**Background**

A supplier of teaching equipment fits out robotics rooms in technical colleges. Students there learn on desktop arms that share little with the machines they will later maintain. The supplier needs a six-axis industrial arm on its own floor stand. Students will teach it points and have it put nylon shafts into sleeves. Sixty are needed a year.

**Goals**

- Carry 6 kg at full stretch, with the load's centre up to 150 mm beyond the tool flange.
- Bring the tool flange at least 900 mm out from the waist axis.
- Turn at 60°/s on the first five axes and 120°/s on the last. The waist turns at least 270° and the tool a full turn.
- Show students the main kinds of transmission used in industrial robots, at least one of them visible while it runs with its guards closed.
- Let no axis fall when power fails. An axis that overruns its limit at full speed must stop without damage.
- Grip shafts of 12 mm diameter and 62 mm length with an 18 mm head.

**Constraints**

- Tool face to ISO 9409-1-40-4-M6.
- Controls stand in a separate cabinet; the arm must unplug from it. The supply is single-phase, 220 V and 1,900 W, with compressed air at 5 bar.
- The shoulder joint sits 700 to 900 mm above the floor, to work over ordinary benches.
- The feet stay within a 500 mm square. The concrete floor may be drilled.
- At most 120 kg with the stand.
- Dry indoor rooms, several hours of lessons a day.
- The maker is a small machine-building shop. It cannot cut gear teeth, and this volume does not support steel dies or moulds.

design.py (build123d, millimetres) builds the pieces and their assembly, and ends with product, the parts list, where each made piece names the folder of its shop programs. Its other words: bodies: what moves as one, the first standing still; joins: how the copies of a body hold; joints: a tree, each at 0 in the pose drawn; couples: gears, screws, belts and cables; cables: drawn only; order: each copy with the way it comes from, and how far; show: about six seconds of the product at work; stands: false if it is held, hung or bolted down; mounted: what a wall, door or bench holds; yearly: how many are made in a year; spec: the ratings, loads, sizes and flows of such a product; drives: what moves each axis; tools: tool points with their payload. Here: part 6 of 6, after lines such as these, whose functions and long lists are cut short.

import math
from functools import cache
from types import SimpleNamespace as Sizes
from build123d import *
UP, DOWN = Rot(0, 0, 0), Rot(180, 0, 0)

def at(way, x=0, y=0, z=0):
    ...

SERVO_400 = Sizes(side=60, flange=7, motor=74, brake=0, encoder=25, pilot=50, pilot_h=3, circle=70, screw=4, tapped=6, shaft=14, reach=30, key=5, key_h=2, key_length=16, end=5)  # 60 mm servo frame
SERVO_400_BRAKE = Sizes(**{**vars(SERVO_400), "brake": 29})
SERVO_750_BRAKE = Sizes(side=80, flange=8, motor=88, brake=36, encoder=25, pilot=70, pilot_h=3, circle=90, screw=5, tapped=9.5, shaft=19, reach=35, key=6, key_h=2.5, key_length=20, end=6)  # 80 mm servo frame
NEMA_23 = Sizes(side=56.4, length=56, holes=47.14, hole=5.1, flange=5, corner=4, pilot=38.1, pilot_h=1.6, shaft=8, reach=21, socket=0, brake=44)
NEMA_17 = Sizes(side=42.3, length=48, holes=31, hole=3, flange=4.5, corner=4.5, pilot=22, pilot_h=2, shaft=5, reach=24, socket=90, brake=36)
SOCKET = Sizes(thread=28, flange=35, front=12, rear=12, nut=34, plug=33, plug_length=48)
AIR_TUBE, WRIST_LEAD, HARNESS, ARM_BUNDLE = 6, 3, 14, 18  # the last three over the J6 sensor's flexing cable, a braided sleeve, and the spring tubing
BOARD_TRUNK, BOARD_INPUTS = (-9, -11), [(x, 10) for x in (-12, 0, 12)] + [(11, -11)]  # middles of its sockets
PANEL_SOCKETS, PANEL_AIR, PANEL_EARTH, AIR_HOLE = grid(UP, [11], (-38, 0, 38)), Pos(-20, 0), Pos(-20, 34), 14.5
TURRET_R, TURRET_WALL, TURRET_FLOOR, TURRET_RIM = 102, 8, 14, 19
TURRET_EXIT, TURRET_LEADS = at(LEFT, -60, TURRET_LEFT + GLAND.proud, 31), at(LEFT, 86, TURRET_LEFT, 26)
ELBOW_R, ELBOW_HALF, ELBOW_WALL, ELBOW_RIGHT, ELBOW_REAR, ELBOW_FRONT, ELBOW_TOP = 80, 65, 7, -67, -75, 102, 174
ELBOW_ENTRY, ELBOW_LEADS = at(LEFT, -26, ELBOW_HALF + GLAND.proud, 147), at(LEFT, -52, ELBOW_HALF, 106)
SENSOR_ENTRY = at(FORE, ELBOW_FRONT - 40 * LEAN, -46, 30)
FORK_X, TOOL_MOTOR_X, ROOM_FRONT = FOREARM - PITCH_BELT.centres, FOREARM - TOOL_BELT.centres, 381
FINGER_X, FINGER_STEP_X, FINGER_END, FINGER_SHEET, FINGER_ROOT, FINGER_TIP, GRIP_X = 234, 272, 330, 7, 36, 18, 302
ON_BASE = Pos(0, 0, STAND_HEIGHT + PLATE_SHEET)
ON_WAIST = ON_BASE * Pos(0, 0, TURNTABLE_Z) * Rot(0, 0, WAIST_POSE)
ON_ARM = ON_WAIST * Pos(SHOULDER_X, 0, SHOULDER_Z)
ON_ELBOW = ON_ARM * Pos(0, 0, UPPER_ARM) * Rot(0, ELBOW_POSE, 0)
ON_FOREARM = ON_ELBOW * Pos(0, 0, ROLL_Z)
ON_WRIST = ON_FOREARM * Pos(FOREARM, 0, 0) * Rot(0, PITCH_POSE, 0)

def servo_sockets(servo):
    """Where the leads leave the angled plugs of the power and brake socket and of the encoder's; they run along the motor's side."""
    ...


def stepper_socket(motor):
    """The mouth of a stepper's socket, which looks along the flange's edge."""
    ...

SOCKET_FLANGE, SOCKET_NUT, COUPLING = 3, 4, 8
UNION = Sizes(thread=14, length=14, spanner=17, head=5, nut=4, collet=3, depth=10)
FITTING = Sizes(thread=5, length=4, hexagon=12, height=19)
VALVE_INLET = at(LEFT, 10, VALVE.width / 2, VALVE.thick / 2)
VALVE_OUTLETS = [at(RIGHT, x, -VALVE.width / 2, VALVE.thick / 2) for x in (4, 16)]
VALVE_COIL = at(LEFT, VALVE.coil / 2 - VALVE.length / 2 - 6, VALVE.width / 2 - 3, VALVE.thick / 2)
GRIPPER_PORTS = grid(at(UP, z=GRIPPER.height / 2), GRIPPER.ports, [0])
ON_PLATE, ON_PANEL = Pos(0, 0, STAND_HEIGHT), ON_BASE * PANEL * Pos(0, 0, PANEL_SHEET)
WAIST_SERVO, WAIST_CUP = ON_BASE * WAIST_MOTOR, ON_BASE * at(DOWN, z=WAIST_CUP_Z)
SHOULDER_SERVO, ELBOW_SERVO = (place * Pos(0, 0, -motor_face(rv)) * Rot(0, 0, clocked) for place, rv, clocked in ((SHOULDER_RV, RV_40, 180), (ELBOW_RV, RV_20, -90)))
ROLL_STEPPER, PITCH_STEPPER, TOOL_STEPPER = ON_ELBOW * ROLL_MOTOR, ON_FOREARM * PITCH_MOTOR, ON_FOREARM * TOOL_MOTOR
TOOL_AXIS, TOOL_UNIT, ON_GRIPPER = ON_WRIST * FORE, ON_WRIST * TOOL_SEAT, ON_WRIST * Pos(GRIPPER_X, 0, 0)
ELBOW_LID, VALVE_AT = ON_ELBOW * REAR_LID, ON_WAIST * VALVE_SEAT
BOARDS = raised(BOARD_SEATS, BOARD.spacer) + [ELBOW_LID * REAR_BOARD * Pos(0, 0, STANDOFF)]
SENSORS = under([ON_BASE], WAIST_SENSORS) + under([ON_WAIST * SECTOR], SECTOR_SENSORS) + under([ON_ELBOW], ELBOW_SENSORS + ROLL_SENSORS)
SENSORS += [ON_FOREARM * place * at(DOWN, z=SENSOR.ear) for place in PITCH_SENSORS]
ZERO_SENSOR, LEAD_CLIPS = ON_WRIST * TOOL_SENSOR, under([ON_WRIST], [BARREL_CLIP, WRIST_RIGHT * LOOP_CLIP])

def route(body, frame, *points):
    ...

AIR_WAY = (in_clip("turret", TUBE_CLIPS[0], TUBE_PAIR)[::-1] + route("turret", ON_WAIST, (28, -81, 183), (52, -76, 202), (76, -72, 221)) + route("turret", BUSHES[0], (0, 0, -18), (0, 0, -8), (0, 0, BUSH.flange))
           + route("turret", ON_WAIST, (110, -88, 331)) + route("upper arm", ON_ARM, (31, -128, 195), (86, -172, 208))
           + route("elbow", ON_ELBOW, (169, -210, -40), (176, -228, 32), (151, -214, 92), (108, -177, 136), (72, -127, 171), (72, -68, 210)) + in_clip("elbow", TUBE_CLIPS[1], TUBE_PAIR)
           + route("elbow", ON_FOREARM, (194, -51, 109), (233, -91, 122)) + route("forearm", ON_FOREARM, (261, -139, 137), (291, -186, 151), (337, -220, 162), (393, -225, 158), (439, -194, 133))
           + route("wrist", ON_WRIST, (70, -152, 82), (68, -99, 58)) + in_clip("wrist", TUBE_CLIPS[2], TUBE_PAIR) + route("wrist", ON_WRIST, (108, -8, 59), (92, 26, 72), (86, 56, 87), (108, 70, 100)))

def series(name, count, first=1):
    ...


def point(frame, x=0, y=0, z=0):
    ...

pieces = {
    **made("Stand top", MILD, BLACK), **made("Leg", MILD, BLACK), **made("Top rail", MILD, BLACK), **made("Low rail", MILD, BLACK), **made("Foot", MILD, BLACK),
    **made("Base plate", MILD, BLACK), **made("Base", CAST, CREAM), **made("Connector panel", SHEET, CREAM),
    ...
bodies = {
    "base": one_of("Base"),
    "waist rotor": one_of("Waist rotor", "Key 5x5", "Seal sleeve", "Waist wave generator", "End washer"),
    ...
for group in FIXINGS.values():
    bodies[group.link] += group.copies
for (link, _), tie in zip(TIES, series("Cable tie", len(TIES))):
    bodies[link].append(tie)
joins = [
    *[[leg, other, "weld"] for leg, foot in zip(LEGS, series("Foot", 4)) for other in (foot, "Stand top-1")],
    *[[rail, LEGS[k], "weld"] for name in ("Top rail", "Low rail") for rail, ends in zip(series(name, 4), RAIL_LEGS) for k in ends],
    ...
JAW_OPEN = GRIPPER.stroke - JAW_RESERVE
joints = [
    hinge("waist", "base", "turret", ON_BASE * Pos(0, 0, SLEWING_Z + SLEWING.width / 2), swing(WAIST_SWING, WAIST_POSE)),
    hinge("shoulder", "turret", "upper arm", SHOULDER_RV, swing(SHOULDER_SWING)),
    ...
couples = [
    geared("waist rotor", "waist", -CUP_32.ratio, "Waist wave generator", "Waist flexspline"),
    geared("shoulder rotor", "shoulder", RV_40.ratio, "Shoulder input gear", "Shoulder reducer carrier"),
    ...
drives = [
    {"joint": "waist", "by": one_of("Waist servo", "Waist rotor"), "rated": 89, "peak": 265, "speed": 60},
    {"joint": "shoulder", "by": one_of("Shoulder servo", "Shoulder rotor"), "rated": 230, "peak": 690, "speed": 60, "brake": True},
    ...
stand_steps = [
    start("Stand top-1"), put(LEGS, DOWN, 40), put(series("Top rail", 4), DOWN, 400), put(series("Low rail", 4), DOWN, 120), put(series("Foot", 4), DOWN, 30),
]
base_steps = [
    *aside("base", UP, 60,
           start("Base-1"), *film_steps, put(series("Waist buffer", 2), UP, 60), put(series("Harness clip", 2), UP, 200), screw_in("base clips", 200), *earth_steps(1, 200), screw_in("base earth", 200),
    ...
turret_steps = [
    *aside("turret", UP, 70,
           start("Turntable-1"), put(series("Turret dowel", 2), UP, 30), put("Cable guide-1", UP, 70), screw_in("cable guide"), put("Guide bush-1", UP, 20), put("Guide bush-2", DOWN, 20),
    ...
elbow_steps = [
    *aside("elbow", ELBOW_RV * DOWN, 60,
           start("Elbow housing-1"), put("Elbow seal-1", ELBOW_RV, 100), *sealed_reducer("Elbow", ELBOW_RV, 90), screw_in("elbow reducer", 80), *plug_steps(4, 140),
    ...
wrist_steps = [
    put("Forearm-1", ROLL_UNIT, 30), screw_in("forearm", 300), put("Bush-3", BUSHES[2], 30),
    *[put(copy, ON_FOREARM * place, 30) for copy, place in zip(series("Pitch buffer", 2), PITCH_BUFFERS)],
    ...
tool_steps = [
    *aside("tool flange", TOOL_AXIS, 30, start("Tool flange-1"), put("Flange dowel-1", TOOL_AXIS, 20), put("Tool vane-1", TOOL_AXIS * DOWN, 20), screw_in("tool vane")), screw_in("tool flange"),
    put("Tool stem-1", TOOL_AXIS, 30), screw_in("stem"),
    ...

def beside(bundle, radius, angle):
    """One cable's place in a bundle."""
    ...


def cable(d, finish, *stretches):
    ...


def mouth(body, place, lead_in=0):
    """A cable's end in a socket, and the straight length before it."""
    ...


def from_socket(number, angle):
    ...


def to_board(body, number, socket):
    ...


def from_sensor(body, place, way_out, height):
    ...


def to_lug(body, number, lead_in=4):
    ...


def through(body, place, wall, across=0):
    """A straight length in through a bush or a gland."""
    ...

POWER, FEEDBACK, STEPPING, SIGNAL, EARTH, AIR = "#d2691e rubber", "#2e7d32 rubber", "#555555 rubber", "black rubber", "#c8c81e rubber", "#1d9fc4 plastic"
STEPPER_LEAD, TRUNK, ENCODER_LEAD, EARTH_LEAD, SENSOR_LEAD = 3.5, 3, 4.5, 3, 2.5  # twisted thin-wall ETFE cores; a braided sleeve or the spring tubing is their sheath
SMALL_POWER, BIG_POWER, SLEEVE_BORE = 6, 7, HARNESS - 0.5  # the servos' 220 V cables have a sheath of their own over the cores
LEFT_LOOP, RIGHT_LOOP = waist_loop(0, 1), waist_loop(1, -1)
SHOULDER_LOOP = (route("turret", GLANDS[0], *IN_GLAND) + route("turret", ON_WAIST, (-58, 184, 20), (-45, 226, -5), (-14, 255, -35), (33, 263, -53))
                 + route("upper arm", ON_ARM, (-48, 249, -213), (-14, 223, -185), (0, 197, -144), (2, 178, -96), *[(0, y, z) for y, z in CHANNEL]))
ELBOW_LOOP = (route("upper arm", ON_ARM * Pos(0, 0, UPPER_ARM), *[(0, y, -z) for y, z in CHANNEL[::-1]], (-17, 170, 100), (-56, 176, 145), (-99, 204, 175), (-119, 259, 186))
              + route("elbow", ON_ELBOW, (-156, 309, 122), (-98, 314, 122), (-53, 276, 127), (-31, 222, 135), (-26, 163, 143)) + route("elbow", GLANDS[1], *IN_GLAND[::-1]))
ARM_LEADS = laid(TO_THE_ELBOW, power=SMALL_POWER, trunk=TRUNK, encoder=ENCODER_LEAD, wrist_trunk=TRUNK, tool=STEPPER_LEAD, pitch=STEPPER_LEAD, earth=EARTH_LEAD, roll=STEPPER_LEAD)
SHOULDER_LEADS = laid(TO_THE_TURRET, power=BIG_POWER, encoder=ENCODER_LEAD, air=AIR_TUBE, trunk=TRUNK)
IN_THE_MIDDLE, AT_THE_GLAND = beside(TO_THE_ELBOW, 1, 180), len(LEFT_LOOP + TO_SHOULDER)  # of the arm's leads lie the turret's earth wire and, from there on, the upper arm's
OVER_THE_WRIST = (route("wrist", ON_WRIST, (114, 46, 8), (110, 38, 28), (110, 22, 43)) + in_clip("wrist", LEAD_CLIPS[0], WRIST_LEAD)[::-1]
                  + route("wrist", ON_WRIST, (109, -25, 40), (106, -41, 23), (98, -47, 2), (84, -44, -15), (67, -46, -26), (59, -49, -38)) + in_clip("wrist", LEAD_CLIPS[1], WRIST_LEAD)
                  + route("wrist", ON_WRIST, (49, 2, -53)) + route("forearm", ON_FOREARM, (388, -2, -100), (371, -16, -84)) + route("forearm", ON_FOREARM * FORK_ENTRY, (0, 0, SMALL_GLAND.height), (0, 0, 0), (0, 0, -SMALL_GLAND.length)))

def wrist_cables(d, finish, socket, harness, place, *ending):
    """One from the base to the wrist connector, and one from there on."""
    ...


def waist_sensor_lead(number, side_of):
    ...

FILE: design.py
def shoulder_sensor_lead(number, socket, *outside):
    inside = (through("turret", ON_WAIST * TURRET_LEADS, TURRET_WALL, 2.6 * number - 6.5)
              + route("turret", ON_WAIST, (80, 56, 20), (52, 8, 20 + 2 * number), (0, -40, 24 + 2 * number), (-40, -78, 23 + 3 * number), (-42, -100, 23 + 3 * number), (-58, -118, 42)))
    return cable(SENSOR_LEAD, SIGNAL, from_sensor("turret", SENSORS[number], -1, 7), route("turret", ON_WAIST, *outside), inside, route("turret", BOARDS[0], (*socket, 14)), to_board("turret", 0, socket))


def elbow_sensor_lead(number, socket, outside, entry, *inside):
    way_in = route("elbow", ON_ELBOW, *outside) + through("elbow", ON_ELBOW * entry, ELBOW_WALL, 2.6 * (number % 2) - 1.3) + route("elbow", ON_ELBOW, *inside)
    return cable(SENSOR_LEAD, SIGNAL, from_sensor("elbow", SENSORS[number], -1, 7), way_in, route("elbow", BOARDS[2], (*socket, 12)), to_board("elbow", 2, socket))


def pitch_sensor_lead(number, z, socket):
    over_the_plate = route("forearm", ON_FOREARM, (394, 60, z), (360, 60, z), (326, 64, z))
    return cable(SENSOR_LEAD, SIGNAL, route("forearm", SENSORS[number], (0, 0, 0), (0, 0, -4)), over_the_plate, route("forearm", BOARDS[1], (*socket, 12)), to_board("forearm", 1, socket))


def gripper_tube(number, *arch):
    return cable(AIR_TUBE, AIR, mouth("turret", VALVE_AT * VALVE_OUTLETS[number], 5)[::-1], beside(AIR_WAY, AIR_TUBE / 2, 180 - 180 * number),
                 route("tool", ON_WRIST, *arch), route("tool", ON_GRIPPER * GRIPPER_PORTS[number], (0, 0, FITTING.height + 2), (0, 0, FITTING.height - 4)))


def cabinet_cable(number, *floor):
    return cable(11, SIGNAL, route("base", ON_PANEL * PANEL_SOCKETS[number], (0, 0, SOCKET.front - COUPLING + SOCKET.plug_length), (0, 0, 62)), route("base", UP, *floor))


# The cabinet is left out. It takes 220 V, 10 A through a breaker, a 30 mA residual current device of type B, a filter and a contactor. Its stop buttons and the pendant's, in series, work a safety relay (stop category 1):
# the amplifiers ramp all axes down, and 0.3 s later the contactor takes the supply from them and from the five brakes. An unpowered servo amplifier shorts its motor through
# resistors, which stops J1 too if the mains fail. Each amplifier caps its motor at 1210 rpm, limits its current and trips on overload. All leads reach the robot through the three sockets on the base.
#   Power socket, 220 V three-phase from the servo amplifiers, 10 A a pin: J1 8.4 A peak, J3 8.4 A peak, and J2 13 A peak on two pins a phase, on 0.75 and 1.5 mm2.
#             Protective earth: a core in each servo's power lead, to its frame; a pin to the socket's shell; and 2.5 mm2 from two pins: one to the panel and on to the elbow,
#             one to the base and on to the turret and the upper arm. Glands and clips bond the spring tubing to these castings. Past the elbow there is nothing above 48 V.
#             24 V, 1.5 A from the amplifiers' brake relays: J2 brake 0.5 A and J3 brake 0.3 A, in the motors' power leads. 22 pins are used.
#   Encoder socket, 5 V, 0.6 A from the amplifiers' encoder inputs: J1, J2 and J3 encoders, on screened pairs.
#   Signal socket, 48 V, 6 A supply through three chopper drivers: J4 2.8 A, J5 2.8 A, J6 2 A, on 0.35 mm2.
#             24 V, 1 A supply, with the brakes of J4 to J6 together on two pins, and the motion cards' inputs: J1's two sensors directly; one trunk to each junction board, which fuses and shares out the supply; its lamps are read with its cover off:
#             turret board: J2's two sensors and the gripper's valve (an output); elbow board: two sensors each of J3 and J4; forearm board: J5's two sensors and J6's zero sensor.
#             All ten limits are normally closed: in range a sensor sees nothing and conducts, so a broken core, a loose plug or a blown fuse reads as a limit.
#             A limit makes its amplifier brake at full torque, within 2 degrees, and stays latched until the axis is jogged back; a buffer stands 3 degrees behind each limit of J1 to J5.
#   Air, 5 bar: one tube from the compressor through the panel's union to the valve in the turret, and two from there to the gripper.
cables = [
    cabinet_cable(0, (-372, -46, 410), (-408, -70, 270), (-412, -92, 110), (-452, -112, 14), (-560, -130, 6), (-720, -165, 6)),
    cabinet_cable(1, (-338, 0, 420), (-336, 4, 280), (-338, 6, 120), (-384, -10, 22), (-500, -60, 6), (-720, -128, 6)),
    cabinet_cable(2, (-334, 40, 420), (-322, 48, 280), (-318, 52, 110), (-360, 34, 18), (-490, -36, 6), (-720, -112, 6)),
    cable(EARTH_LEAD, EARTH, from_socket(0, 180), route("base", ON_BASE, (-204, -24, 50), (-216, -2, 45), (-230, 9, 36)), to_lug("base", 0, 3)),
    cable(EARTH_LEAD, EARTH, from_socket(0, 240), route("base", ON_BASE, (-176, -32, 40), (-143, -27, 25)), to_lug("base", 2)),
    cable(EARTH_LEAD, EARTH, to_lug("base", 3)[::-1], route("base", ON_BASE, (-121, 3, 16), (-108, 36, 25)), IN_THE_MIDDLE[2:AT_THE_GLAND], route("turret", ON_WAIST, (-51, 70, 21), (-29, 79, 18), (-11, 83, 28)), to_lug("turret", 4)),
    cable(EARTH_LEAD, EARTH, to_lug("turret", 5)[::-1], route("turret", ON_WAIST, (-33, 78, 43), (-45, 66, 36), (-57, 68, 36), (-60, 79, 32)), IN_THE_MIDDLE[AT_THE_GLAND:][:len(SHOULDER_LOOP)],
          route("upper arm", ON_ARM, (8, 154, 167), (22, 156, 216)), to_lug("upper arm", 6, 8)),
    cable(EARTH_LEAD, EARTH, to_lug("base", 1, 3)[::-1], route("base", ON_BASE, (-225, 19, 54), (-200, 14, 54)), ARM_LEADS.earth,
          route("elbow", ON_ELBOW, (-20, 46, 153), (-16, 14, 163), (-6, -18, 161), (-4, -34, 149)), to_lug("elbow", 7)),
    cable(SMALL_POWER, POWER, from_socket(0, 0), route("base", ON_BASE, (-160, -30, 62), (-104, -8, 57), (-60, 10, 54), (-38, 34, 52)), mouth("base", WAIST_SERVO * servo_sockets(SERVO_400)[0], 6)),
    cable(ENCODER_LEAD, FEEDBACK, from_socket(1, 180), route("base", ON_BASE, (-164, 0, 37), (-104, 0, 33), (-60, 8, 32), (-36, 31, 28)), mouth("base", WAIST_SERVO * servo_sockets(SERVO_400)[1], 6)),
    waist_sensor_lead(0, 1), waist_sensor_lead(1, -1),
    *[cable(HARNESS, "black cloth", loop[1:]) for loop in (LEFT_LOOP, RIGHT_LOOP)],  # braided polyester sleeves
    cable(BIG_POWER, POWER, from_socket(0, 40), SHOULDER_LEADS.power, route("turret", ON_WAIST, (-8, -27, 32), (24, -22, 70), (56, -24, 102), (86, -43, 114)), mouth("turret", SHOULDER_SERVO * servo_sockets(SERVO_750_BRAKE)[0], 8)),
    cable(ENCODER_LEAD, FEEDBACK, from_socket(1, 80), SHOULDER_LEADS.encoder, route("turret", ON_WAIST, (-12, -35, 36), (14, -44, 66), (40, -58, 98), (76, -86, 114), (96, -101, 121)),
          mouth("turret", SHOULDER_SERVO * servo_sockets(SERVO_750_BRAKE)[1], 6)),
    cable(TRUNK, SIGNAL, from_socket(2, 45), SHOULDER_LEADS.trunk, route("turret", ON_WAIST, (-22, -32, 14), (-22, -55, 25), (-38, -68, 27), (-44, -82, 27), (-43, -102, 25), (-61, -120, 20)),
          route("turret", BOARDS[0], (*BOARD_TRUNK, 12)), to_board("turret", 0, BOARD_TRUNK)),
    shoulder_sensor_lead(2, BOARD_INPUTS[0], (40, 115, 88), (58, 114, 62), (79, 113, 36)),
    shoulder_sensor_lead(3, BOARD_INPUTS[1], (220, 115, 88), (190, 114, 52), (150, 114, 35), (112, 114, 28), (93, 111, 25)),
    cable(AIR_TUBE, AIR, route("base", UP, (-150, -640, 3), (-130, -590, 3), (-20, -585, 3), (-10, -490, 3), (-130, -480, 9), (-205, -520, 3), (-240, -370, 3), (-300, -160, 3), (-292, -30, 60), (-286, -4, 250), (-284, 0, 400)),
          mouth("base", ON_PANEL * PANEL_AIR * Pos(0, 0, UNION.head), 16)),
    cable(AIR_TUBE, AIR, mouth("base", ON_PANEL * PANEL_AIR * at(DOWN, z=-UNION.length), 14)[::-1], SHOULDER_LEADS.air, route("turret", ON_WAIST, (-9, -41, 32), (8, -65, 45), (16, -81, 62)), mouth("turret", VALVE_AT * VALVE_INLET, 12)),
    cable(TRUNK, SIGNAL, mouth("turret", VALVE_AT * VALVE_COIL, 6)[::-1], route("turret", ON_WAIST, (-34, -75, 77), (-38, -70, 46), (-38, -82, 31), (-39, -102, 30), (-54, -116, 24)), route("turret", BOARDS[0], (*BOARD_INPUTS[3], 12)),
          to_board("turret", 0, BOARD_INPUTS[3])),
    gripper_tube(0, (134, 48, 101), (158, 24, 91), (180, 6, 71)), gripper_tube(1, (142, 60, 102), (175, 33, 92), (202, 9, 73)),
    *[cable(ARM_BUNDLE, "silver", loop) for loop in (SHOULDER_LOOP, ELBOW_LOOP)],  # spring tubing, bore 16, over the arm's leads, from a gland to a clip; they fill half of it
    cable(SMALL_POWER, POWER, from_socket(0, 120), ARM_LEADS.power, route("elbow", ON_ELBOW, (-29, 43, 127), (-36, 35, 106), (-42, 42, 70), (-44, 22, 40), (-45, -12, 32)),
          mouth("elbow", ELBOW_SERVO * servo_sockets(SERVO_400_BRAKE)[0], 5)),
    cable(ENCODER_LEAD, FEEDBACK, from_socket(1, 160), ARM_LEADS.encoder, route("elbow", ON_ELBOW, (-39, 37, 135), (-46, 46, 112), (-48, 44, 70), (-53, 10, 42), (-44, -34, 36), (-34, -62, 33)),
          mouth("elbow", ELBOW_SERVO * servo_sockets(SERVO_400_BRAKE)[1], 5)),
    cable(STEPPER_LEAD, STEPPING, from_socket(2, 200), ARM_LEADS.roll, route("elbow", ON_ELBOW, (-24, 38, 137), (-23, 41, 112), (-28, 38, 76), (-16, 38, 48), (8, 38, 44), (32, 37, 60), (44, 35, 88), (48, 20, 103)),
          mouth("elbow", ROLL_STEPPER * stepper_socket(NEMA_23), 4)),
    cable(TRUNK, SIGNAL, from_socket(2, 135), ARM_LEADS.trunk, route("elbow", ON_ELBOW, (-27, 44, 137), (-41, 45, 118), (-44, 31, 96)), route("elbow", BOARDS[2], (*BOARD_TRUNK, 14)), to_board("elbow", 2, BOARD_TRUNK)),
    elbow_sensor_lead(4, BOARD_INPUTS[0], [(-39, 113, 102), (-49, 92, 107)], ELBOW_LEADS, (-50, 38, 100)),
    elbow_sensor_lead(5, BOARD_INPUTS[1], [(67, 112, 84), (68, 92, 108), (44, 74, 127), (0, 73, 130), (-26, 82, 115), (-45, 84, 106)], ELBOW_LEADS, (-48, 38, 95)),
    elbow_sensor_lead(6, BOARD_INPUTS[2], [(176, -67, 54), (150, -60, 45), (124, -49, 33)], SENSOR_ENTRY, (50, -48, 44), (0, -48, 52), (-34, -42, 68)),
    elbow_sensor_lead(7, BOARD_INPUTS[3], [(170, 8, 32), (146, -20, 30), (124, -41, 29)], SENSOR_ENTRY, (50, -51, 41), (0, -51, 48), (-36, -44, 60)),
    # The trunk is drawn through the J4 liner first, plug and all; the steppers' leads follow with their motor plugs ahead.
    *wrist_cables(STEPPER_LEAD, STEPPING, 240, ARM_LEADS.pitch, 0, route("forearm", ON_FOREARM, (262, 16, 7), (280, 18, 25), (304, 16, 32), (324, 9, 29)), mouth("forearm", PITCH_STEPPER * stepper_socket(NEMA_23), 10)),
    *wrist_cables(STEPPER_LEAD, STEPPING, 280, ARM_LEADS.tool, 1, route("forearm", ON_FOREARM, (262, 16, -7), (280, 18, -25), (304, 17, -31), (330, 14, -26)), mouth("forearm", TOOL_STEPPER * stepper_socket(NEMA_17), 5)),
    *wrist_cables(TRUNK, SIGNAL, 320, ARM_LEADS.wrist_trunk, 2, route("forearm", ON_FOREARM, (261, 21, 0), (FORK_X - 30, 38, 1), (FORK_X - 30, 58, 1), (FORK_X - 16, 78, 4)),
                  route("forearm", BOARDS[1], (*BOARD_TRUNK, 14)), to_board("forearm", 1, BOARD_TRUNK)),
    pitch_sensor_lead(8, 25, BOARD_INPUTS[0]), pitch_sensor_lead(9, -25, BOARD_INPUTS[2]),
    cable(WRIST_LEAD, SIGNAL, from_sensor("wrist", ZERO_SENSOR, -1, 4), OVER_THE_WRIST,
          route("forearm", ON_FOREARM, (356, -8, -31), (332, 22, -33), (300, 28, -33), (279, 32, -20), (FORK_X - 28, 40, -3), (FORK_X - 31, 56, -3), (FORK_X - 26, 76, -4)),
          route("forearm", BOARDS[1], (*BOARD_INPUTS[1], 17)), to_board("forearm", 1, BOARD_INPUTS[1])),
]

product = {
    "name": "Six-axis training arm, 6 kg, on its stand",
    "yearly": 60,
    "pieces": pieces,
    "bodies": bodies,
    "joins": joins,
    "joints": joints,
    "couples": couples,
    "drives": drives,
    "tools": [{"on": "Gripper body-1", "at": point(ON_WRIST, GRIP_X), "payload_kg": 6}],  # the arm's rating; this gripper holds the practice work, up to 0.5 kg
    "cables": cables,
    "order": stand_steps + base_steps + turret_steps + elbow_steps + wrist_steps + tool_steps,
    "show": [
        {"move": {"waist": -55, "shoulder": 28, "elbow": -8, "pitch": 78}, "seconds": 1.5},
        {"move": {"left jaw": JAW_OPEN}, "seconds": 0.3},
        {"move": {"left jaw": 0}, "seconds": 0.3},
        {"move": {"shoulder": -22, "elbow": -45, "roll": 80, "pitch": -20, "waist": 10}, "seconds": 1.6},
        {"move": {"waist": 100, "shoulder": 35, "elbow": -15, "roll": 0, "pitch": 75, "tool": 170}, "seconds": 1.8},
        {"move": {"waist": 0, "shoulder": 0, "elbow": 0, "pitch": 0, "tool": 0}, "seconds": 1.8},
    ],
    "stands": False,
    "mounted": series("Foot", 4),  # by four M12 floor anchors, without which the stand tips on a level floor with the arm out and loaded; they are not drawn
    "spec": {
        "grams": 100000,
        "volts": 220,
        "watts": 1900,
        "flows": [{"of": "air", "bar": 5, "in": point(ON_GRIPPER * port, z=FITTING.height - 2), "out": point(ON_GRIPPER * port, z=0.5 - FITTING.length), "bore": 1.5} for port in GRIPPER_PORTS],
    },
}
